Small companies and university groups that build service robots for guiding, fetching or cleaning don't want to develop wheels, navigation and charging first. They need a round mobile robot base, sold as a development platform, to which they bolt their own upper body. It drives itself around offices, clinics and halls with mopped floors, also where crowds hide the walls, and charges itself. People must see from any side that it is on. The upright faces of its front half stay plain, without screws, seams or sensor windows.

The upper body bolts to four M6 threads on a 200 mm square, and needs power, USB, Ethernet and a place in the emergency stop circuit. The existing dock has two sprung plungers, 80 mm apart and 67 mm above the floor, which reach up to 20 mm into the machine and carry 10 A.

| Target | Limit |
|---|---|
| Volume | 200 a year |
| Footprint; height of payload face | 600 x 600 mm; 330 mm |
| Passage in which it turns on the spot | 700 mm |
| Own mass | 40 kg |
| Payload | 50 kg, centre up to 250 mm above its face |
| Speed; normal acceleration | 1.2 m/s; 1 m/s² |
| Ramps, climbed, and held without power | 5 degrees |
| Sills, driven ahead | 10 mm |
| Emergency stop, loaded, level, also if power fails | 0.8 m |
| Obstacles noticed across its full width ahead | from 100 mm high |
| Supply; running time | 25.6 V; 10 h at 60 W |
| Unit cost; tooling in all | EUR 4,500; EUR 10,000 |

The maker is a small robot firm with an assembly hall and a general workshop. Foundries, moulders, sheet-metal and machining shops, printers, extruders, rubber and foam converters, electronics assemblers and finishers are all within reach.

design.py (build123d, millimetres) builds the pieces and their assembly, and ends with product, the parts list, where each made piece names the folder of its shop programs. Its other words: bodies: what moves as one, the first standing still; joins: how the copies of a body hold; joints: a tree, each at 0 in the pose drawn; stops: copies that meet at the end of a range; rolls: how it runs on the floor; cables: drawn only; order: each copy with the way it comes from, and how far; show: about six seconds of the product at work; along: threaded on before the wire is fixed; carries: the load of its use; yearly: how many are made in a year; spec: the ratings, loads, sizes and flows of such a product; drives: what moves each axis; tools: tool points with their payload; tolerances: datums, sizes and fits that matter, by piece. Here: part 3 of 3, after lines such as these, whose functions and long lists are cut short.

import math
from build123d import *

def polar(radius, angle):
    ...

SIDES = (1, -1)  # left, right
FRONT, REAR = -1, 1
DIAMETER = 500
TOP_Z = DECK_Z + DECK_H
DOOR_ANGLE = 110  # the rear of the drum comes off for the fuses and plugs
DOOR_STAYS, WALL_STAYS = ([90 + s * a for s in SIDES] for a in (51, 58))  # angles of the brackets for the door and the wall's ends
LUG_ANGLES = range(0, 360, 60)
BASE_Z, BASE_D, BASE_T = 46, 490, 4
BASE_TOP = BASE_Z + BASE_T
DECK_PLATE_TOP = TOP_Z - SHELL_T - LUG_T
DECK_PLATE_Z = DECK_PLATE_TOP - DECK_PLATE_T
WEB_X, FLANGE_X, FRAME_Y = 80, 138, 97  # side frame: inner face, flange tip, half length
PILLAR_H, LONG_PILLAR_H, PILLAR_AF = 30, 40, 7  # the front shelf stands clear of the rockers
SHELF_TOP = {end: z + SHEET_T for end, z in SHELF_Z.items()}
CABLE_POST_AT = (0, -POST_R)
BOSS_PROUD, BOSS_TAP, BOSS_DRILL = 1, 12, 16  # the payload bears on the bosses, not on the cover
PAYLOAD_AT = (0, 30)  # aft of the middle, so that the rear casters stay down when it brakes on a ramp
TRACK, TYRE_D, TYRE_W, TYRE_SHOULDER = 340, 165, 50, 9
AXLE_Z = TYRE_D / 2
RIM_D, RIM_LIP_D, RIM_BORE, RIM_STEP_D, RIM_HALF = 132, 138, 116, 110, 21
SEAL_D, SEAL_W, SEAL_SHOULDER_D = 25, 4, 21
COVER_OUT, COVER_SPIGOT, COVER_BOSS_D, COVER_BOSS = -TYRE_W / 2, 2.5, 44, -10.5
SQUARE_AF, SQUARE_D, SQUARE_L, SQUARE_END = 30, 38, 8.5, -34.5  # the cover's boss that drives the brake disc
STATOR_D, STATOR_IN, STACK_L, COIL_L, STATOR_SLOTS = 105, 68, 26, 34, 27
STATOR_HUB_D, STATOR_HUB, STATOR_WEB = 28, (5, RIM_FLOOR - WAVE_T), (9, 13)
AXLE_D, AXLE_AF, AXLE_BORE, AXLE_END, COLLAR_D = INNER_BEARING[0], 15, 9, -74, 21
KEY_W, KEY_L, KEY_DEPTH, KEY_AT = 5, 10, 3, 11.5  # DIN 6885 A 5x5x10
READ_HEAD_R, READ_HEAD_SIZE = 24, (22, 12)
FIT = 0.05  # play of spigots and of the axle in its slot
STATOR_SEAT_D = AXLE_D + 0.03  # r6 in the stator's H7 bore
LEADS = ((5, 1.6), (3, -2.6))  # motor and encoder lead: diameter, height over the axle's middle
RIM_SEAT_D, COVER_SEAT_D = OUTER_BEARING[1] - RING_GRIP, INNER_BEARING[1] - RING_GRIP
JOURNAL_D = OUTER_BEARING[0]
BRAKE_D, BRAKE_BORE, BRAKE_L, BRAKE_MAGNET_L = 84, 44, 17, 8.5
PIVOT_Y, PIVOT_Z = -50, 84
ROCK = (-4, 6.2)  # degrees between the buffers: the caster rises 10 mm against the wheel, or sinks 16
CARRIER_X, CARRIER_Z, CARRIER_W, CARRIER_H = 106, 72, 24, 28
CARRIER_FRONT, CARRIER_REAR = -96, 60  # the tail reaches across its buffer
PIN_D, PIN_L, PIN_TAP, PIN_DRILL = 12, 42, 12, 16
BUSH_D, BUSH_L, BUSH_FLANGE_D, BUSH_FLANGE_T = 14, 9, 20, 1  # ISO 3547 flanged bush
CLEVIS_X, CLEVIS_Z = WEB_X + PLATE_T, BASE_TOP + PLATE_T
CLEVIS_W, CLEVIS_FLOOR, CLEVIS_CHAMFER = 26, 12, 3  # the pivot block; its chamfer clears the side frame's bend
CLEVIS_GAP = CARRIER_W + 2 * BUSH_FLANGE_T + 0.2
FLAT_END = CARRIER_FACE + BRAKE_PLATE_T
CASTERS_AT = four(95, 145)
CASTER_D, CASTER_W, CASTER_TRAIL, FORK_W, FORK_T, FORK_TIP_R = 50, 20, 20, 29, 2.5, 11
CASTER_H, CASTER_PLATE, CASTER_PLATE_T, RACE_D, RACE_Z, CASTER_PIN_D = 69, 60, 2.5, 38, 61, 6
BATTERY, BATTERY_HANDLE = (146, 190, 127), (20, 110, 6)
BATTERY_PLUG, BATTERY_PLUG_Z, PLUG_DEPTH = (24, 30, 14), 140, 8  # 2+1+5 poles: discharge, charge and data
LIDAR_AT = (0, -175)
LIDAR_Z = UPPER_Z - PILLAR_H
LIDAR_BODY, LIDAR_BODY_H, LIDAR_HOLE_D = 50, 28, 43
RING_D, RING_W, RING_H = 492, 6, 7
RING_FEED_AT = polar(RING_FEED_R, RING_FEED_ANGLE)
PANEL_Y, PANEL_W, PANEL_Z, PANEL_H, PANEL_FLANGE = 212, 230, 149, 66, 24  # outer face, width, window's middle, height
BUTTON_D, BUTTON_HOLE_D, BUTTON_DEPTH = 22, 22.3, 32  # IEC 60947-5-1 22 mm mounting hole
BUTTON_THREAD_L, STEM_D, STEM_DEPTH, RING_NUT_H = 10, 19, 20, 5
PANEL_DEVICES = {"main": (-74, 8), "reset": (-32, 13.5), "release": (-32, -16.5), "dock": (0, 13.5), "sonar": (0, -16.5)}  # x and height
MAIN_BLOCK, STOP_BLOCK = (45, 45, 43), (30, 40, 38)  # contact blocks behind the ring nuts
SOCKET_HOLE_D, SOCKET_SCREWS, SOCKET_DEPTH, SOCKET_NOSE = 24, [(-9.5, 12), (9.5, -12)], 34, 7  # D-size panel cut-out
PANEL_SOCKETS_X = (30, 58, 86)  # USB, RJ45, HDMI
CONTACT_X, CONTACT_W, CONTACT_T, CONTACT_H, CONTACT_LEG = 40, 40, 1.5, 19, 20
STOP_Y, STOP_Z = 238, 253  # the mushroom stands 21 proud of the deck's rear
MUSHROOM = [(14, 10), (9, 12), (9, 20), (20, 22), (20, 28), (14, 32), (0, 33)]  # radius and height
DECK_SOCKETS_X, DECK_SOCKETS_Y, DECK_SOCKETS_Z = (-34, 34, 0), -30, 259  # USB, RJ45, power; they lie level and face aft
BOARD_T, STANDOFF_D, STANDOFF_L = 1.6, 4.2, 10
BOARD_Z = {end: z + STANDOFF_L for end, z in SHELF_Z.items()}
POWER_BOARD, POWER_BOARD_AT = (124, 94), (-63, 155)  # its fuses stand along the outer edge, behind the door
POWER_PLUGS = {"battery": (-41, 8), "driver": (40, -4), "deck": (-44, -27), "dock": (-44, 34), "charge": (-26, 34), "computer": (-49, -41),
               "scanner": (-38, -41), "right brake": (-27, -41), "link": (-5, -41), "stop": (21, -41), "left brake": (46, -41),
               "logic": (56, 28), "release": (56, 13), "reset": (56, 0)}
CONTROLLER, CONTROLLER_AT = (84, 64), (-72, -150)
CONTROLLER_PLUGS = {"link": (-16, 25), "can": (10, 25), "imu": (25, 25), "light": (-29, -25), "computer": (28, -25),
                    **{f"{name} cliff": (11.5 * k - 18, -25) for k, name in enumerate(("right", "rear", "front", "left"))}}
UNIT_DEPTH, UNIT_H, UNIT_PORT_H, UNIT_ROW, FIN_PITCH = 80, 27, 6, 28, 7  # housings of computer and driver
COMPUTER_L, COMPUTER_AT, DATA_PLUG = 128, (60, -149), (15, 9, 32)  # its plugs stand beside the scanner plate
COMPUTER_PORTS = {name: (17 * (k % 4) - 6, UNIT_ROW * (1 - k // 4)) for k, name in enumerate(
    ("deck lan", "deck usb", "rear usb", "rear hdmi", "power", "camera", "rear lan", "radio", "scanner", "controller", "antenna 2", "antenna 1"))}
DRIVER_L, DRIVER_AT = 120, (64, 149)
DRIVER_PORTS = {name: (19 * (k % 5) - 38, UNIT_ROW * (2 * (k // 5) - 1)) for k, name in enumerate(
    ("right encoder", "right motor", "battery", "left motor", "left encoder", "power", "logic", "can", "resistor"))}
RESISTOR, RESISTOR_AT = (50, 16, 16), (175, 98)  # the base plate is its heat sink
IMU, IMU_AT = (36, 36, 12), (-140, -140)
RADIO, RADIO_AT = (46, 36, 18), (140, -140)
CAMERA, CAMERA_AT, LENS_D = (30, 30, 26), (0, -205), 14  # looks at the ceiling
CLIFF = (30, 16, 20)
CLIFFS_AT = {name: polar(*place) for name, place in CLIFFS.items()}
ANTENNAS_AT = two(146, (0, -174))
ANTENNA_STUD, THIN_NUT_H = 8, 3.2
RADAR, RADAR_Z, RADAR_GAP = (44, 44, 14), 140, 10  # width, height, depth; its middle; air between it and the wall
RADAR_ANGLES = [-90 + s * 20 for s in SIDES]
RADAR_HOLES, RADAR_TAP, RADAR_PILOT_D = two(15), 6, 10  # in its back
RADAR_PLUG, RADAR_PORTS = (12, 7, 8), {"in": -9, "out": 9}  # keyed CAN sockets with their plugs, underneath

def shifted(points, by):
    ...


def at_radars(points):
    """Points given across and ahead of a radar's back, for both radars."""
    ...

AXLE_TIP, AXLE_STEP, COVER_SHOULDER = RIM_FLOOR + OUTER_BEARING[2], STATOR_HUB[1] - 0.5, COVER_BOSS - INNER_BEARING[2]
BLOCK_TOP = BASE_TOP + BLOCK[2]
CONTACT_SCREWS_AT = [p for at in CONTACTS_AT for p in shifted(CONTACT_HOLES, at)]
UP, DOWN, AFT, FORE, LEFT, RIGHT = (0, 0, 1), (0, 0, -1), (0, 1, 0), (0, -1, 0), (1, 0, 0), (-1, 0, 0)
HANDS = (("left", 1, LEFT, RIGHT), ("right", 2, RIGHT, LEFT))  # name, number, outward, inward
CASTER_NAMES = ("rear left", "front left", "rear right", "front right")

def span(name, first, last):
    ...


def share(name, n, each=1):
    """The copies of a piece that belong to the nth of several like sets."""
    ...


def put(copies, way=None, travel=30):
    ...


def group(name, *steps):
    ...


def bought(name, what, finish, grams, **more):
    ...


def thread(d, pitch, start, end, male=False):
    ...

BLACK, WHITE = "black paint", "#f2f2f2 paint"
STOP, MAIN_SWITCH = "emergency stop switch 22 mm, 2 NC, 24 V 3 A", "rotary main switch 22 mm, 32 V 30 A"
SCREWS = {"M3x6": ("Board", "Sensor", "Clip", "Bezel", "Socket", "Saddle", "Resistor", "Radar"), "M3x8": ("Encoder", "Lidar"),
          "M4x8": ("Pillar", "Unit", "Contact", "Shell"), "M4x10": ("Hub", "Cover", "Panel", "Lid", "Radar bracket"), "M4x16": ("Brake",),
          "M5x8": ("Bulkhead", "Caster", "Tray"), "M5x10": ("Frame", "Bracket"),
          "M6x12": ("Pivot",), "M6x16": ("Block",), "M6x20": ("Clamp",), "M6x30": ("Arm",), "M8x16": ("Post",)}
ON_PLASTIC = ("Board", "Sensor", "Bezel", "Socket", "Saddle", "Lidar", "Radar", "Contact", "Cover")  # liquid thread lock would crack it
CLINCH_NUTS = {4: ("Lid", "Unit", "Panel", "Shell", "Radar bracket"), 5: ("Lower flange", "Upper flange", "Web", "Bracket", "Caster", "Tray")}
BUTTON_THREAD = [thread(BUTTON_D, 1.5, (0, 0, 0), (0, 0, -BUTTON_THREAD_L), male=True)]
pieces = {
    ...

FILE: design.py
    **bought("Radar", "60 GHz obstacle radar sensor 12 V 2 W, 120 x 80 degrees, 0.1 to 4 m, 20 Hz, CAN in and out", "black plastic", 40,
             threads=[thread(3, 0.5, (x, 0, z), (x, RADAR_TAP, z)) for x, z in RADAR_HOLES]),
    **bought("Inertial sensor", "six-axis IMU module 3.3 V", "#c0281e paint", 30), **bought("Radio", "LoRa radio modem 5 V with stub antenna, USB", BLACK, 60),
    **bought("Camera", "USB camera module 5 V", "black plastic", 35), **bought("Cliff sensor", "infrared cliff sensor 12 V", "black plastic", 15),
    **bought("Antenna", "Wi-Fi stud antenna M6", "black plastic", 20, threads=[thread(6, 1, (0, 0, 0), (0, 0, -ANTENNA_STUD), male=True)]),
    **bought("Light ring", "cyan LED neon strip 12 V 7 W, 6 x 7, closed to a ring", "#19f0f5 plastic", 90, material="silicone"),
    **bought("Grommet", "cable grommet 4 x 9.5 x 4", "black rubber", 1, material="rubber EPDM"),
    **bought("Wire saddle", "screw-mount wire saddle 17 x 32", "white plastic", 2, material="PA6"),
    **bought("Emergency stop button", STOP, "#d01818 plastic", 30, threads=BUTTON_THREAD), **bought("Stop switch block", STOP, "black plastic", 40),
    **bought("Main switch", MAIN_SWITCH, "black plastic", 25, threads=BUTTON_THREAD), **bought("Main switch block", MAIN_SWITCH, "dark grey plastic", 90),
    **bought("Brake release button", "latching push button 22 mm, changeover, 24 V 3 A", "black plastic", 25, threads=BUTTON_THREAD),
    **bought("Reset button", "push button 22 mm, 1 NO, 24 V 3 A", "#1f5fd0 plastic", 25, threads=BUTTON_THREAD),
    **bought("Ring nut", "ring nut M22x1.5", "black plastic", 2, threads=[thread(BUTTON_D, 1.5, (0, 0, 0), (0, 0, RING_NUT_H))]),
    **bought("USB socket", "D-size USB panel socket", "black plastic", 20), **bought("RJ45 socket", "D-size RJ45 panel socket", "black plastic", 20),
    **bought("HDMI socket", "D-size HDMI panel socket", "black plastic", 20),
    **bought("Payload power socket", "D-size 6-pole panel socket 24 V 16 A", "black plastic", 20),
    **bought("Bridging plug", "6-pole plug with two wire links", "yellow plastic", 15, material="PA6"),
    **bought("Pillar", "hexagon spacer M4 x 30, tapped through", "zinc steel", 7, material="steel", threads=[thread(4, 0.7, (0, 0, 0), (0, 0, PILLAR_H))]),
    **bought("Long pillar", "hexagon spacer M4 x 40, tapped through", "zinc steel", 9, material="steel", threads=[thread(4, 0.7, (0, 0, 0), (0, 0, LONG_PILLAR_H))]),
    "Rotor pin": {"bought": "ISO2338 4x10"}, "Buffer nut": {"bought": "ISO4035 M6, thread lock"},
    "Post nut": {"bought": "ISO4035 M20x1.5, thread lock"}, "Standoff": {"bought": "STANDOFF M3x10"}, "Insert": {"bought": "INSERT M4x4"},

    "Antenna nut": {"bought": "ISO4035 M6, thread lock"}, "Boss nut": {"bought": "ISO4035 M12x1, thread lock"}, "Cover washer": {"bought": "ISO7089 M4"},
    **{f"{use} nut": {"bought": f"CLINCH M{d}"} for d, uses in CLINCH_NUTS.items() for use in uses},
    **{f"{use} screw": {"bought": f"ISO7380 {size}" + (", nylon patch" if use in ON_PLASTIC else ", thread lock")} for size, uses in SCREWS.items() for use in uses},
}

bodies, joints, stops, drives, joins, modules = {"frame": ["Base plate-1"]}, [], [], [], [], []
for (hand, n, outward, inward), s in zip(HANDS, SIDES):
    bushes, caster = [f"Pivot bush-{k}" for k in (n, n + 2)], [f"Caster {p}-{2 * n}" for p in ("plate", "fork", "wheel")]
    bodies[f"{hand} carrier"] = [f"{p}-{n}" for p in ("Wheel carrier", "Axle clamp", "Caster arm", "Axle", "Stator key", "Motor stator", "Encoder head", "Brake plate",
                                                      "Brake body", "Cover bearing inner ring", "Rim bearing inner ring", "Wave washer", "Lead seal")]
    bodies[f"{hand} carrier"] += [*bushes, caster[0], *share("Caster screw", 2 * n, 4), *share("Brake screw", n, 4),
                                  *[c for use in ("Clamp", "Arm", "Encoder") for c in share(f"{use} screw", n, 2)]]
    bodies[f"{hand} wheel"] = [f"{p}-{n}" for p in ("Rim", "Tyre", "Motor rotor", "Rotor pin", "Hub cover", "Brake disc", "Shaft seal", "Encoder ring",
                                                    "Cover bearing outer ring", "Rim bearing outer ring")] + share("Hub screw", n, 6)
    joints += [{"name": f"{hand} suspension", "type": "hinge", "on": "frame", "moves": f"{hand} carrier", "at": (s * CARRIER_X, PIVOT_Y, PIVOT_Z), "axis": LEFT,
                "range": list(ROCK)},
               {"name": f"{hand} wheel", "type": "hinge", "on": f"{hand} carrier", "moves": f"{hand} wheel", "at": (s * TRACK / 2, 0, AXLE_Z), "axis": LEFT}]
    stops += [{"joint": f"{hand} suspension", "at": at, "between": [f"{part}-{n}", rubber]}
              for at, part, rubber in zip(ROCK, ("Wheel carrier", "Caster arm"), share("Buffer", n, 2))]
    drives += [{"joint": f"{hand} wheel", "by": [f"Motor stator-{n}", f"Motor rotor-{n}"], "rated": 7, "peak": 20, "speed": 834, "brake": True}]
    joins += [[f"{a}-{n}", f"{b}-{n}", how] for a, b, how in (
        ("Motor stator", "Axle", "press"),
        ("Motor rotor", "Rim", "press"), ("Rotor pin", "Rim", "press"),  # the rotor is shrunk into the warmed rim with retaining compound
        ("Rim bearing outer ring", "Rim", "press"), ("Cover bearing outer ring", "Hub cover", "press"),  # with retaining compound too
        # The inner rings stand still and are only a push fit (h5), so that the wave washer preloads both bearings
        ("Cover bearing inner ring", "Axle", "press"), ("Rim bearing inner ring", "Axle", "press"),
        ("Shaft seal", "Hub cover", "press"),  # its rubber jacket is 0.2 over the drawn size
        ("Encoder ring", "Hub cover", "glue"), ("Tyre", "Rim", "glue"), ("Lead seal", "Axle", "glue"))]
    joins += [[nut, f"Side frame-{n}", "press"] for use in ("Lower flange", "Upper flange", "Web") for nut in share(f"{use} nut", n, 4)]
    joins += [[bush, f"Wheel carrier-{n}", "press"] for bush in bushes]
    modules += [
        group(f"{hand} cover", put(f"Hub cover-{n}"), put(f"Shaft seal-{n}", inward),
              put([f"Cover bearing inner ring-{n}", f"Cover bearing outer ring-{n}"], outward), put(f"Encoder ring-{n}", outward)),
        group(f"{hand} rim", put(f"Rim-{n}"), put(f"Motor rotor-{n}", inward, 60), put(f"Rotor pin-{n}", UP), put(f"Tyre-{n}", inward, 70),
              put([f"Rim bearing inner ring-{n}", f"Rim bearing outer ring-{n}"], inward, 70)),
        group(f"{hand} brake", put(f"Brake plate-{n}"), put([f"Brake body-{n}", f"Brake disc-{n}"], outward), put(share("Brake screw", n, 4), outward)),
        group(f"{hand} hub", put(f"Axle-{n}"), put(f"Stator key-{n}", UP), put(f"Motor stator-{n}", outward, 60), put(f"Encoder head-{n}", inward, 100),
              put(share("Encoder screw", n, 2), outward), put(f"Wave washer-{n}", outward),
              put(f"@{hand} cover", inward, 80), put(f"@{hand} rim", outward, 70), put(share("Hub screw", n, 6), inward, 60),  # sealant under the cover
              put(f"Lead seal-{n}") | {"in_place": "poured"}, put(f"@{hand} brake", inward, 60)),
        group(f"{hand} rocker", put(f"Wheel carrier-{n}"), put(bushes[0], outward), put(bushes[1], inward), put(f"Caster arm-{n}", DOWN),
              put(share("Arm screw", n, 2), UP, 40), put(caster, DOWN), put(share("Caster screw", 2 * n, 4), DOWN, 80),
              put(f"Pivot block-{n}", DOWN, 40), put(f"Pivot pin-{n}", outward, 50)),
        group(f"{hand} drive", put(f"Side frame-{n}"), put(share("Lower flange nut", n, 4), UP), put(share("Upper flange nut", n, 4), DOWN),
              put(share("Web nut", n, 4), inward), put(share("Wire saddle", n, 2), outward, 70), put(share("Saddle screw", n, 2), outward, 70),
              put(share("Buffer", n, 2), UP), put(share("Buffer nut", n, 2), DOWN), put(f"@{hand} rocker", outward, 80), put(f"Pivot screw-{n}", inward)),
        group(f"rear {hand} caster", put(f"Caster bracket-{n}"), put(share("Bracket nut", n, 4) + share("Caster nut", n, 4), UP),
              put([f"Caster {p}-{2 * n - 1}" for p in ("plate", "fork", "wheel")], DOWN), put(share("Caster screw", 2 * n - 1, 4), DOWN, 80))]
    joins += [[nut, f"Radar bracket-{n}", "press"] for nut in share("Radar bracket nut", n, 2)]
    joins += [[nut, f"Caster bracket-{n}", "press"] for use in ("Bracket", "Caster") for nut in share(f"{use} nut", n, 4)]

for n, (name, (x, y), body) in enumerate(zip(CASTER_NAMES, CASTERS_AT, ("frame", "left carrier", "frame", "right carrier")), 1):
    bodies[f"{name} fork"], bodies[f"{name} caster"] = [f"Caster fork-{n}"], [f"Caster wheel-{n}"]
    joints += [{"name": f"{name} swivel", "type": "hinge", "on": body, "moves": f"{name} fork", "at": (x, y, RACE_Z), "axis": UP},
               {"name": f"{name} caster", "type": "hinge", "on": f"{name} fork", "moves": f"{name} caster", "at": (x, y + CASTER_TRAIL, CASTER_D / 2), "axis": LEFT}]

bodies["scanner head"] = ["Lidar head-1"]
joints += [{"name": "scan", "type": "hinge", "on": "frame", "moves": "scanner head", "at": (*LIDAR_AT, LIDAR_Z + LIDAR_BODY_H), "axis": UP}]
drives += [{"joint": "scan", "by": ["Lidar base-1", "Lidar head-1"], "rated": 0.005, "peak": 0.01, "speed": 3600, "brake": False}]

# The covers are solvent cemented and only then painted, though each piece lists its own paint
for n, shell in enumerate(("Drum", "Deck"), 1):
    joins += [[f"{shell} top-1", f"{shell} wall-1", "glue"]]
    for lug_copy, angle in zip(share("Cover lug", n, 6), LUG_ANGLES):
        behind_door = shell == "Drum" and abs(angle - 90) < DOOR_ANGLE / 2
        joins += [[lug_copy, f"{shell} {to}-1", "glue"] for to in (("top",) if behind_door else ("top", "wall"))]
joins += [["Battery pad-1", "Battery tray-1", "glue"], ["Grommet-1", "Base plate-1", "snap"]]  # all pads are self-adhesive
# Plugged in by hand, and held by their sprung contacts
joins += [["Battery plug-1", "Battery-1", "press"], ["Bridging plug-1", "Payload power socket-1", "press"]]
joins += [[f"Lid pad-{k}", "Battery lid-1", "glue"] for k in (1, 2)]
joins += [[f"Shell nut-{k}", f"Shell bracket-{k}", "press"] for k in range(1, 7)] + [[c, "Socket bracket-1", "press"] for c in span("Panel nut", 3, 4)]
joins += [[c, "Front bulkhead-1", "press"] for c in span("Standoff", 1, 4) + span("Lid nut", 1, 2) + span("Unit nut", 1, 4)]
joins += [[c, "Rear bulkhead-1", "press"] for c in span("Standoff", 5, 10) + span("Lid nut", 3, 4) + span("Unit nut", 5, 8)]
joins += [[c, "Battery tray-1", "press"] for c in span("Tray nut", 1, 4)] + [[c, "Rear panel-1", "press"] for c in span("Panel nut", 1, 2)]
joins += [[c, "Contact block-1", "press"] for c in span("Insert", 1, 6)]  # knurled and melted in

# The harness is laid before the upper deck goes on, and plugged into the deck before its cover; it has no step of its own
order = [
    *modules,
    group("contacts", put("Contact block-1"), put(span("Insert", 1, 4), UP), put(span("Insert", 5, 6), DOWN), put(span("Charging contact", 1, 2), UP),
          put(span("Contact screw", 1, 4), UP)),
    group("front bay", put("Front bulkhead-1"), put(span("Standoff", 1, 4), DOWN), put(span("Lid nut", 1, 2) + span("Unit nut", 1, 4), DOWN)),
    group("rear bay", put("Rear bulkhead-1"), put(span("Standoff", 5, 10), DOWN), put(span("Lid nut", 3, 4) + span("Unit nut", 5, 8), DOWN)),
    group("tray", put("Battery tray-1"), put(span("Tray nut", 1, 4), UP), put("Battery pad-1", UP)),
    group("lid", put("Battery lid-1"), put(span("Lid pad", 1, 2), DOWN)),
    group("scanner", put("Scanner plate-1"), put(["Lidar base-1", "Lidar head-1"], UP), put(span("Lidar screw", 1, 4), DOWN), put(span("Pillar", 3, 6), UP, 80),
          put(span("Pillar screw", 9, 12), DOWN)),
    group("panel", put("Rear panel-1"), put(span("Panel nut", 1, 2), DOWN, 70),
          put(["Main switch-1", "Reset button-1", "Brake release button-1", "Dock receiver-1", "Sonar-1"], AFT, 50), put(span("Ring nut", 1, 5), FORE, 50),
          put("Main switch block-1", FORE),
          put(["USB socket-1", "RJ45 socket-1", "HDMI socket-1"], AFT, 70), put(span("Socket screw", 1, 6), AFT, 50), put("Rear bezel-1", AFT, 50),
          put(span("Bezel screw", 1, 4), AFT, 50)),
    *[group(f"stay {k}", put(f"Shell bracket-{k}"), put(f"Shell nut-{k}", (*polar(-1, angle), 0))) for k, angle in enumerate(WALL_STAYS + 2 * DOOR_STAYS, 1)],
    *[group(f"radar {k}", put(f"Radar bracket-{k}"), put(share("Radar bracket nut", k, 2), DOWN, 70), put(f"Radar-{k}", (*polar(1, angle), 0)),
            put(share("Radar screw", k, 2), (*polar(-1, angle), 0))) for k, angle in enumerate(RADAR_ANGLES, 1)],
    group("upper deck", put("Upper plate-1"), put(["Post-1", "Post-2", "Cable post-1"], UP), put(["Post screw-1", "Post screw-2", "Post nut-1"], DOWN),
          put(["Inertial sensor-1", "Radio-1"], DOWN), put(span("Sensor screw", 9, 12), DOWN, 80), put("@panel", DOWN, 80), put(span("Panel screw", 1, 2), UP, 100),
          put("@stay 5", DOWN), put("@stay 6", DOWN), put(span("Shell screw", 5, 6), DOWN),
          put("@radar 1", DOWN), put("@radar 2", DOWN), put(span("Radar bracket screw", 1, 4), UP, 100)),
    group("drum", put("Drum top-1"), put("Drum wall-1", DOWN), put(span("Cover lug", 1, 6), DOWN, 170)),
    group("deck cover", put("Deck top-1"), put("Deck wall-1", DOWN), put(span("Cover lug", 7, 12), DOWN, 70)),
    group("stop", put("Stop bracket-1"), put("Emergency stop button-1", AFT), put("Ring nut-6", FORE, 40), put("Stop switch block-1", FORE)),
    group("deck sockets", put("Socket bracket-1"), put(span("Panel nut", 3, 4), DOWN, 40), put(["USB socket-2", "RJ45 socket-2", "Payload power socket-1"], AFT, 50),
          put(span("Socket screw", 7, 12), AFT), put("Bridging plug-1", AFT)),
    group("load plate", put("Deck plate-1"), put(span("Payload boss", 1, 4), UP), put(span("Boss nut", 1, 4), DOWN),
          put("@stop", DOWN), put("@deck sockets", DOWN), put(span("Panel screw", 3, 6), UP), put(["Camera-1", *span("Wire saddle", 5, 6)], DOWN, 50),
          put(span("Sensor screw", 13, 14) + span("Saddle screw", 5, 6), DOWN, 50)),

    put("Base plate-1"), put("Grommet-1", UP), put("Light ring-1", DOWN), put(span("Ring clip", 1, 8), DOWN), put(span("Clip screw", 1, 8), DOWN),
    put("@tray", UP), put(span("Tray screw", 1, 4), DOWN),
    put("@contacts", UP), put(span("Contact screw", 5, 6), DOWN), put([*span("Cliff sensor", 1, 4), "Brake resistor-1"], UP, 40),
    put(span("Sensor screw", 1, 8) + span("Resistor screw", 1, 2), UP, 40), *[put(f"@stay {k}", UP) for k in range(1, 5)], put(span("Shell screw", 1, 4), UP),
    put(span("Long pillar", 1, 2) + span("Pillar", 1, 2), UP, 40), put(span("Pillar screw", 1, 4), DOWN),
    put("@rear left caster", UP, 90), put("@rear right caster", UP, 90), put(span("Bracket screw", 1, 8), DOWN, 60),
    put("@left drive", UP, 100), put("@right drive", UP, 100), put(span("Frame screw", 1, 8) + span("Block screw", 1, 4), DOWN, 60),
    put("@front bay", FORE, 180), put("@rear bay", AFT, 180), put(span("Bulkhead screw", 1, 4), LEFT, 170), put(span("Bulkhead screw", 5, 8), RIGHT, 170),
    put(span("Pillar screw", 5, 8), UP, 120),
    put(["Controller board-1", "Power board-1"], UP, 20) | {"path": [(0, 0, 20), (-140, 0, 0)]},
    put(span("Board screw", 1, 10), UP, 40),
    put(["Computer-1", "Motor driver-1"], LEFT, 150), put(span("Unit screw", 1, 8), UP, 40), put(span("Antenna", 1, 2), UP, 140),
    put(span("Antenna nut", 1, 2), DOWN, 60), put("@upper deck", UP, 90), put(span("Frame screw", 9, 16), UP, 100),
    # Scanner, hub motors and battery go into the finished frame, as they do when they are changed
    put("@scanner", FORE, 110), put(span("Pillar screw", 13, 16), UP, 100),
    put("@left hub", DOWN, 180), put("@right hub", DOWN, 180), put(span("Axle clamp", 1, 2), DOWN, 90), put(span("Clamp screw", 1, 4), DOWN, 90),
    put("Battery-1", UP, 240), put("Battery plug-1") | {"path": [(0, 30, 0), (260, 0, 0)]}, put("@lid", UP, 110), put(span("Lid screw", 1, 4), UP, 100),
    put("@drum", UP, 260), put(span("Cover washer", 1, 6), UP, 100), put(span("Cover screw", 1, 6), UP, 100),
    put("@load plate", UP, 50), put(span("Post screw", 3, 5), UP),
    put("@deck cover", UP, 70), put(span("Cover washer", 7, 12), UP), put(span("Cover screw", 7, 12), UP),
    put("Plug lid-1", UP), put(span("Cover screw", 19, 20), UP), put("Service door-1", AFT, 130),
    *[put(f"Cover {part}-{k}", (*polar(1, angle), 0)) for k, angle in enumerate(WALL_STAYS + 2 * DOOR_STAYS, 13) for part in ("washer", "screw")],
]


def lead(d, colour, *corners, carrier=None, riding=0):
    """A cable by way of its corners, each rounded; the first few ride on a wheel carrier."""
    points = [Vector(p) for p in corners]
    ways = [(b - a).normalized() for a, b in zip(points, points[1:])]
    through = [(0, points[0], ways[0])]
    for k, (corner, before, after) in enumerate(zip(points[1:], ways, ways[1:]), 1):
        back = BEND * d * math.tan(math.radians(before.get_angle(after)) / 2)
        through += [(k, corner - before * back, before), (k, corner + after * back, after)]
    through.append((len(ways), points[-1], ways[-1]))
    return {"d": d, "finish": f"{colour} rubber", "through": [[carrier if k < riding else "frame", tuple(p), tuple(way)] for k, p, way in through]}


def rise(plugs, at, z):
    """For a plug's name and a height: the corners from that plug straight up."""
    return lambda name, height: [(*shifted([plugs[name]], at)[0], level) for level in (z, height)]


BEND = 3.1  # bend radius, in cable diameters
PIN_TOP = BOARD_T + 2
power = rise(POWER_PLUGS, POWER_BOARD_AT, BOARD_Z[REAR] + PIN_TOP)
control = rise(CONTROLLER_PLUGS, CONTROLLER_AT, BOARD_Z[FRONT] + PIN_TOP)
computer = rise(COMPUTER_PORTS, COMPUTER_AT, SHELF_TOP[FRONT] + UNIT_H + UNIT_PORT_H + DATA_PLUG[2])
driver = rise(DRIVER_PORTS, DRIVER_AT, SHELF_TOP[REAR] + UNIT_H + UNIT_PORT_H)
NEAR_LANE, FAR_LANE, DECK_LANES = 89, 97, (-76, -66)  # the harness runs through the saddles of the side frames and of the deck
POST_Y, DECK_RUN_Z = CABLE_POST_AT[1], DECK_PLATE_Z - 10
PLUG_BACK, DECK_PLUG_Y, STOP_BACK = BATTERY[1] / 2 - PLUG_DEPTH + BATTERY_PLUG[1], DECK_SOCKETS_Y - SOCKET_DEPTH, STOP_Y - BUTTON_THREAD_L - STOP_BLOCK[2]
MAIN_X, MAIN_BACK = PANEL_DEVICES["main"][0], PANEL_Y - BUTTON_THREAD_L - MAIN_BLOCK[2]
XT60_PITCH, XT30_PITCH = 7.2, 5


def lane(x, z, *ys):
    return [(x, y, z) for y in ys]


def pole(name, offset, height):
    """Up from one pin of a plug on the power board."""
    return [(x + offset, y, z) for x, y, z in power(name, height)]


def pack(x, z, y):
    """Aft from the battery plug."""
    return lane(x, BATTERY_PLUG_Z + z, PLUG_BACK, y)


def device(name, y, offset=0):
    """Forward from a button or sensor in the rear panel."""
    x, z = PANEL_DEVICES[name]
    return lane(x + offset, PANEL_Z + z, PANEL_Y - BUTTON_DEPTH, y)


def radar_port(k, name):
    """Down from a plug of the left or the right radar, to just above the front shelf."""
    x, y = at_radars([(RADAR_PORTS[name], RADAR[2] / 2)])[k]
    return [(x, y, z) for z in (RADAR_Z - RADAR[1] / 2 - RADAR_PLUG[2], SHELF_TOP[FRONT] + 7)]


def rear_socket(k, y):
    return lane(PANEL_SOCKETS_X[k], PANEL_Z, PANEL_Y - SOCKET_DEPTH, y)


def up_post(x, y, low, high):
    return [(x, POST_Y + y, z) for z in (low, high)]


def drop(at, height, z):
    return [(*at, height), (*at, z)]


def hub_leads(hand, s, phases, encoder, brake):
    """From the stator and the read head through the hollow axle, and from the brake; each goes in a slack loop up to the side frame's rear saddle."""
    x, (thick, high), (thin, low) = TRACK / 2, *((d, AXLE_Z + height) for d, height in LEADS)
    loop, beside, magnet, on = WEB_X, WEB_X + 6.5, TRACK / 2 + FLAT_END + BRAKE_MAGNET_L / 2, f"{hand} carrier"
    return [lead(thick, "black", (s * (x + 1.5), 0, AXLE_Z + STATOR_IN / 2), (s * (x + 1.5), 0, high), (s * loop, 0, high), (s * loop, 0, 116),
                 (s * NEAR_LANE, 12, 147.5), *phases, carrier=on, riding=3),
            lead(thin, "grey", (s * x, 0, AXLE_Z - READ_HEAD_R + READ_HEAD_SIZE[1] / 2), (s * x, 0, low), (s * beside, 0, low), (s * (beside + 1), 26, low),
                 (s * (beside + 1), 26, 124), (s * FAR_LANE, 36, 146.5), *encoder, carrier=on, riding=3),
            lead(3, "brown", *drop((s * magnet, 0), 152, AXLE_Z + BRAKE_D / 2)[::-1], (s * FAR_LANE, 20, 152), *brake, carrier=on, riding=1)]


# Rails
#   Battery, 25.6 V, 25 A: pack -> main switch -> power board, 30 A fuse; from there through a 15 A fuse to the payload socket (10 A).
#   Charge, 29.2 V, 10 A: dock contacts -> 15 A fuse -> ideal diode -> the pack's charge port. Off the dock the contacts are dead.
#   Switched 24 V, 12 A when the tyres slip: two stop relays in series -> motor driver. The second closes after a precharge through 47 ohm.
#   Auxiliary 24 V, 3 A, 4 A fuse: the driver's logic, the stop chain, the brakes and both converters.
#   12 V, 2 A: first converter -> computer, which gives 5 V by USB to camera and radio.
#   12 V, 2 A: second converter -> lidar and controller board, and from there light ring, cliff sensors, radars, dock receiver and sonar.
#   3.3 V, 0.5 A: regulator on the controller board -> microcontroller, CAN transceiver, inertial sensor.
# Drives and inputs
#   Left and right motor: three phases, 20 A at peak, and an encoder lead each, to the motor driver, which the controller commands by CAN.
#   What the motors generate beyond what the pack takes, the driver's chopper burns in the brake resistor.
#   Stop button and the payload's stop loops: two channels, each feeding one relay's coil. The controller reads both channels and both relays back,
#   and switches the coils on after the reset button. Channel B is also the driver's enable input.
#   Left and right brake, 0.4 A each: fed by channel A and switched by the controller. A stop, the main switch or a flat pack lets them fall in:
#   121 N stop 86 kg from 1.2 m/s in 0.5 m. The release button opens the stop chain and lifts them, so that the base can be pushed.
#   Lidar, camera, radio, antennas, data sockets: computer. Inertial sensor, four cliff sensors, light ring: controller board.
#   Dock receiver, sonar (it watches the rear, where the lidar is blind) and the pack's gauge: CAN. The power board senses the dock's voltage. There is no fan.
#   Both radars: CAN. The controller slows and stops for what they see in the way, and drops the stop relays if it is too near or one falls silent.
# Limits: the payload's centre up to 250 above the deck, 1 m/s2, sills to 10 mm ahead; 0.3 m/s in reverse and near mapped drops;
#   0.5 m/s2 when it brakes in reverse down a ramp, and when it then starts up it, until the casters have swung round.
# Each cable is one jacket with all its cores; those in the cable post are threaded before they get their plugs
cables = [
    # Battery, main switch, driver and dock
    lead(4, "red", *pack(-7, 3.5, 126), *lane(MAIN_X + 12, 143, 150, MAIN_BACK)),
    lead(4, "red", *[(x, MAIN_BACK + 4, 144) for x in (MAIN_X - MAIN_BLOCK[0] / 2, -112)], *pole("battery", -XT60_PITCH / 2, 118)[::-1]),
    lead(4, "black", *pack(-7, -3.5, 126), (-58, 148, 133), *pole("battery", XT60_PITCH / 2, 128)[::-1]),
    lead(6, "black", *power("driver", 135), *driver("power", 137)[::-1]),
    lead(3, "red", *drop(CONTACT_SCREWS_AT[3], 84, BLOCK_TOP + CONTACT_T + 2.2)[::-1], (-70, 212, 103), (-98, 196, 122), *pole("dock", -XT30_PITCH / 2, 123)[::-1]),
    lead(3, "black", *drop(CONTACT_SCREWS_AT[1], 87, BLOCK_TOP + CONTACT_T + 2.2)[::-1], (-31, 208, 106), (-82, 195, 120), *pole("dock", XT30_PITCH / 2, 124)[::-1]),
    lead(4, "orange", *power("charge", 122), (-78, 183, 126), (-40, 156, 134), *pack(0, 3.5, 124)[::-1]),
    lead(3, "white", *driver("resistor", 129), (110, 154, 121), *drop(RESISTOR_AT, 73, BASE_TOP + RESISTOR[2])),
    lead(3, "red", *power("logic", 110), (31, 181, 127), *driver("logic", 126)[::-1]),
    # Motors, encoders and brakes
    *hub_leads("left", 1,
               [(NEAR_LANE, 97, 147.5), *driver("left motor", 124)[::-1]],
               [(FAR_LANE, 72, 146.5), *driver("left encoder", 124)[::-1]],
               [(FAR_LANE, 72, 152), (86, 104, 152), *power("left brake", 111)[::-1]]),
    *hub_leads("right", -1,
               [(-NEAR_LANE, 117, 147.5), (-23, 121, 152), (12, 122, 152), *driver("right motor", 125)[::-1]],
               [(-FAR_LANE, 72, 146.5), (-87, 104, 117), (-42, 110, 121), *driver("right encoder", 128)[::-1]],
               [(-FAR_LANE, 72, 152), *power("right brake", 109)[::-1]]),
    # Stop chain, reset and brake release
    lead(4, "yellow", *power("stop", 109), *lane(-NEAR_LANE, 168, 107, -114), *up_post(0, -1, 144, 257), (0, -102, 257), (-38, -74, 251),
         *lane(DECK_LANES[0], DECK_RUN_Z, -40, 156), *lane(-6, DECK_RUN_Z - 2, 180, STOP_BACK)),
    lead(4, "yellow", *lane(6, DECK_RUN_Z - 2, STOP_BACK, 181), *lane(DECK_LANES[1], DECK_RUN_Z, 149, -58), *lane(0, DECK_SOCKETS_Z + 4, -83, DECK_PLUG_Y)),
    lead(3, "blue", *power("reset", 107), *device("reset", 172)[::-1]),
    lead(3, "yellow", *power("release", 108), *device("release", 170)[::-1]),
    # From the power board to the front
    lead(4, "red", *power("computer", 109), *lane(-FAR_LANE, 164, 72, -78), (-92, -116, 169), *computer("power", 171)[::-1]),
    lead(3, "red", *power("scanner", 105), *lane(-FAR_LANE, 171, 121), (-FAR_LANE, LIDAR_AT[1], 171), (-LIDAR_BODY / 2, LIDAR_AT[1], 171)),
    lead(5, "grey", *power("link", 112), *lane(-NEAR_LANE, 162, 102, -107), *control("link", 117)[::-1]),
    # CAN
    lead(3, "purple", *control("can", 145), (4, -193, 113), *radar_port(0, "in")[::-1]),
    lead(3, "purple", *radar_port(0, "out"), *radar_port(1, "in")[::-1]),
    lead(3, "purple", *radar_port(1, "out"), (-90, -195, 99), (-99, -183, 129), (-NEAR_LANE, -128, 179), *lane(-NEAR_LANE, 173, -97, 98), *device("dock", 175, -4)[::-1]),
    lead(3, "purple", *device("dock", 169, 4), *device("sonar", 170, -4)[::-1]),
    lead(3, "purple", *device("sonar", 171, 4), (19, 169, 130), *driver("can", 126)[::-1]),
    lead(3, "purple", *driver("battery", 125), *pack(7, 0, 131)[::-1]),
    # From the rear panel to the computer
    lead(4, "black", *rear_socket(0, 172), *lane(NEAR_LANE, 171, 97, -74), *computer("rear usb", 170)[::-1]),
    lead(4, "blue", *rear_socket(1, 174), *lane(FAR_LANE, 171, 85, -89), *computer("rear lan", 170)[::-1]),
    lead(4, "black", *rear_socket(2, 176), *lane(FAR_LANE, 164, 72, -72), *computer("rear hdmi", 173)[::-1]),
    # Up the cable post
    lead(6, "black", *power("deck", 141), *lane(-NEAR_LANE, 155, 72, -108), *up_post(0, 4, 155, 251), (0, -90, 251), (0, DECK_PLUG_Y, DECK_SOCKETS_Z - 4)),
    lead(4, "black", *computer("deck usb", 173), (40, -136, 166), (8, -146, 154), *up_post(-4.5, -1.5, 155, 257), (-4.5, -105, 257),
         *lane(DECK_SOCKETS_X[0], DECK_SOCKETS_Z, -76, DECK_PLUG_Y)),
    lead(4, "blue", *computer("deck lan", 177), *up_post(4.5, -1.5, 155, 257), (4.5, -105, 257), *lane(DECK_SOCKETS_X[1], DECK_SOCKETS_Z, -70, DECK_PLUG_Y)),
    lead(3, "black", *computer("camera", 171), (10, -135, 164), *up_post(0, -5.5, 165, 256), (0, CAMERA_AT[1] + CAMERA[1] / 2, 256)),
    # Sensors, light and radio
    lead(4, "blue", *computer("scanner", 171), (LIDAR_BODY / 2, computer("scanner", 0)[0][1], 171)),
    lead(3, "grey", *control("computer", 122), (40, -192, 141), (58, -190, 163), *computer("controller", 175)[::-1]),
    lead(3, "grey", *control("imu", 117), *[(-74, IMU_AT[1] - 10, z) for z in (167, 180)], (IMU_AT[0] + IMU[0] / 2, IMU_AT[1] - 10, 180)),
    lead(3, "grey", *control("front cliff", 131), *drop(CLIFFS_AT["front"], 80, BASE_TOP + CLIFF[2])),
    lead(3, "grey", *control("left cliff", 123), (11, -191, 131), (111, -186, 124), (144, -160, 106), *drop(CLIFFS_AT["left"], 77, BASE_TOP + CLIFF[2])),
    lead(3, "grey", *control("right cliff", 129), *drop(CLIFFS_AT["right"], 78, BASE_TOP + CLIFF[2])),
    lead(3, "grey", *control("rear cliff", 120), *lane(-FAR_LANE, 158, -103, 72), (-102, 84, 139), (-85, 99, 79),
         *lane(0, BASE_TOP + 12, 125, CLIFFS_AT["rear"][1] - CLIFF[1] / 2)),
    lead(3, "white", *control("light", 133), *drop(RING_FEED_AT, 71, BASE_Z - RING_H + 4.5)),
    lead(3, "black", *computer("radio", 176), (RADIO_AT[0] - RADIO[0] / 2, computer("radio", 0)[0][1], 176)),
    lead(2, "black", *computer("antenna 1", 165), *[(ANTENNAS_AT[0][0] + x, ANTENNAS_AT[0][1], z) for x, z in ((18, 160), (18, 58), (8, 58))]),
    lead(2, "black", *computer("antenna 2", 168), (48, -188, 150), (34, -191, 144), (-112, -196, 109),
         *[(ANTENNAS_AT[1][0] - x, ANTENNAS_AT[1][1], z) for x, z in ((18, 68), (18, 58), (8, 58))]),
]


product = {
    "name": "Round mobile robot base with lidar, differential drive",
    "yearly": 200,
    "pieces": pieces, "bodies": bodies, "joins": joins, "joints": joints, "stops": stops, "drives": drives, "cables": cables, "order": order,
    "rolls": {"along": FORE, "wheels": [["left wheel", "Tyre-1"], ["right wheel", "Tyre-2"],
                                        *[[f"{name} caster", f"Caster wheel-{n}"] for n, name in enumerate(CASTER_NAMES, 1)]]},
    "tools": [{"on": "Deck plate-1", "at": (*PAYLOAD_AT, DECK_PLATE_TOP), "payload_kg": 50}],
    "carries": [{"on": span("Payload boss", 1, 4), "newtons": 500}],
    "tolerances": {
        "Rim": {"general": "ISO 2768-mK", "datums": [(RIM_BORE / 2 + 3, 10, -RIM_HALF), (RIM_BORE / 2, 0, 0)],
                "features": [{"at": (RIM_SEAT_D / 2, 0, AXLE_TIP - 4), "size": "JS6", "position": 0.03, "ra": 0.8}, {"at": (RIM_BORE / 2, 0, 0), "size": "H7"},
                             {"at": (RIM_SEAT_D / 2 - 2, 0, AXLE_TIP), "place": 0.05}]},
        "Hub cover": {"general": "ISO 2768-mK", "datums": [(RIM_BORE / 2 + 3, 10, -RIM_HALF), ((RIM_BORE - FIT) / 2, 0, 1 - RIM_HALF)],
                      "features": [{"at": (COVER_SEAT_D / 2, 0, COVER_BOSS - 5), "size": "JS6", "position": 0.03, "ra": 0.8},
                                   {"at": ((RIM_BORE - FIT) / 2, 0, 1 - RIM_HALF), "size": "js7"}, {"at": (SEAL_D / 2, 0, SQUARE_END + 2), "size": "H8"},
                                   {"at": (COVER_SEAT_D / 2 - 2, 0, COVER_SHOULDER), "place": 0.05}]},
        "Axle": {"general": "ISO 2768-mK", "datums": [(COLLAR_D / 2 - 1, 0, COVER_BOSS)],
                 "features": [{"at": (COLLAR_D / 2 - 1, 0, STATOR_HUB[0]), "place": 0.05}, {"at": ((AXLE_D - FIT) / 2, 0, AXLE_END + 10), "size": "js7"},
                              *[{"at": (d / 2, 0, z), "size": size, "ra": 0.4} for d, z, size in (
                                  (AXLE_D, COVER_BOSS - 5, "h5"), (STATOR_SEAT_D, KEY_AT, "js6"), (JOURNAL_D, AXLE_TIP - 4, "h5"))]]},
        "Wheel carrier": {"general": "ISO 2768-mK", "datums": [(CARRIER_W / 2, CARRIER_REAR / 2, CARRIER_H / 2), (0, -AXLE_D / 2, AXLE_Z - CARRIER_Z)],
                          "features": [{"at": (CARRIER_W / 4, PIVOT_Y + BUSH_D / 2, PIVOT_Z - CARRIER_Z), "size": "H7"},
                                       {"at": (0, AXLE_D / 2, AXLE_Z - CARRIER_Z), "place": 0.03},
                                       {"at": (-CARRIER_W / 2, CARRIER_REAR / 2, CARRIER_H / 2), "place": 0.05}]},
        "Pivot block": {"general": "ISO 2768-mK", "datums": [(CARRIER_X - CLEVIS_X - CLEVIS_GAP / 2, 0, CLEVIS_FLOOR + 4)],
                        "features": [{"at": (4, PIN_D / 2, PIVOT_Z - CLEVIS_Z), "size": "H7"},
                                     {"at": (CARRIER_X - CLEVIS_X + CLEVIS_GAP / 2, 0, CLEVIS_FLOOR + 4), "place": 0.05}]}},
    "show": [{"light": True, "seconds": 0.3},
             {"move": {"roll": 700, "scan": 1800}, "seconds": 3},
             {"move": {"roll": 600, "scan": 2160, **{f"{name} swivel": 180 for name in CASTER_NAMES}}, "seconds": 0.8},
             {"move": {"roll": 0, "scan": 3240}, "seconds": 2}],
    "spec": {"size": [DIAMETER, DIAMETER / 2 + STOP_Y + MUSHROOM[-1][1], TOP_Z + BOSS_PROUD], "grams": 35000, "volts": 25.6, "watts": 60, "run_hours": 10,
             "mates": [[boss, "M6"] for boss in span("Payload boss", 1, 4)]},
}
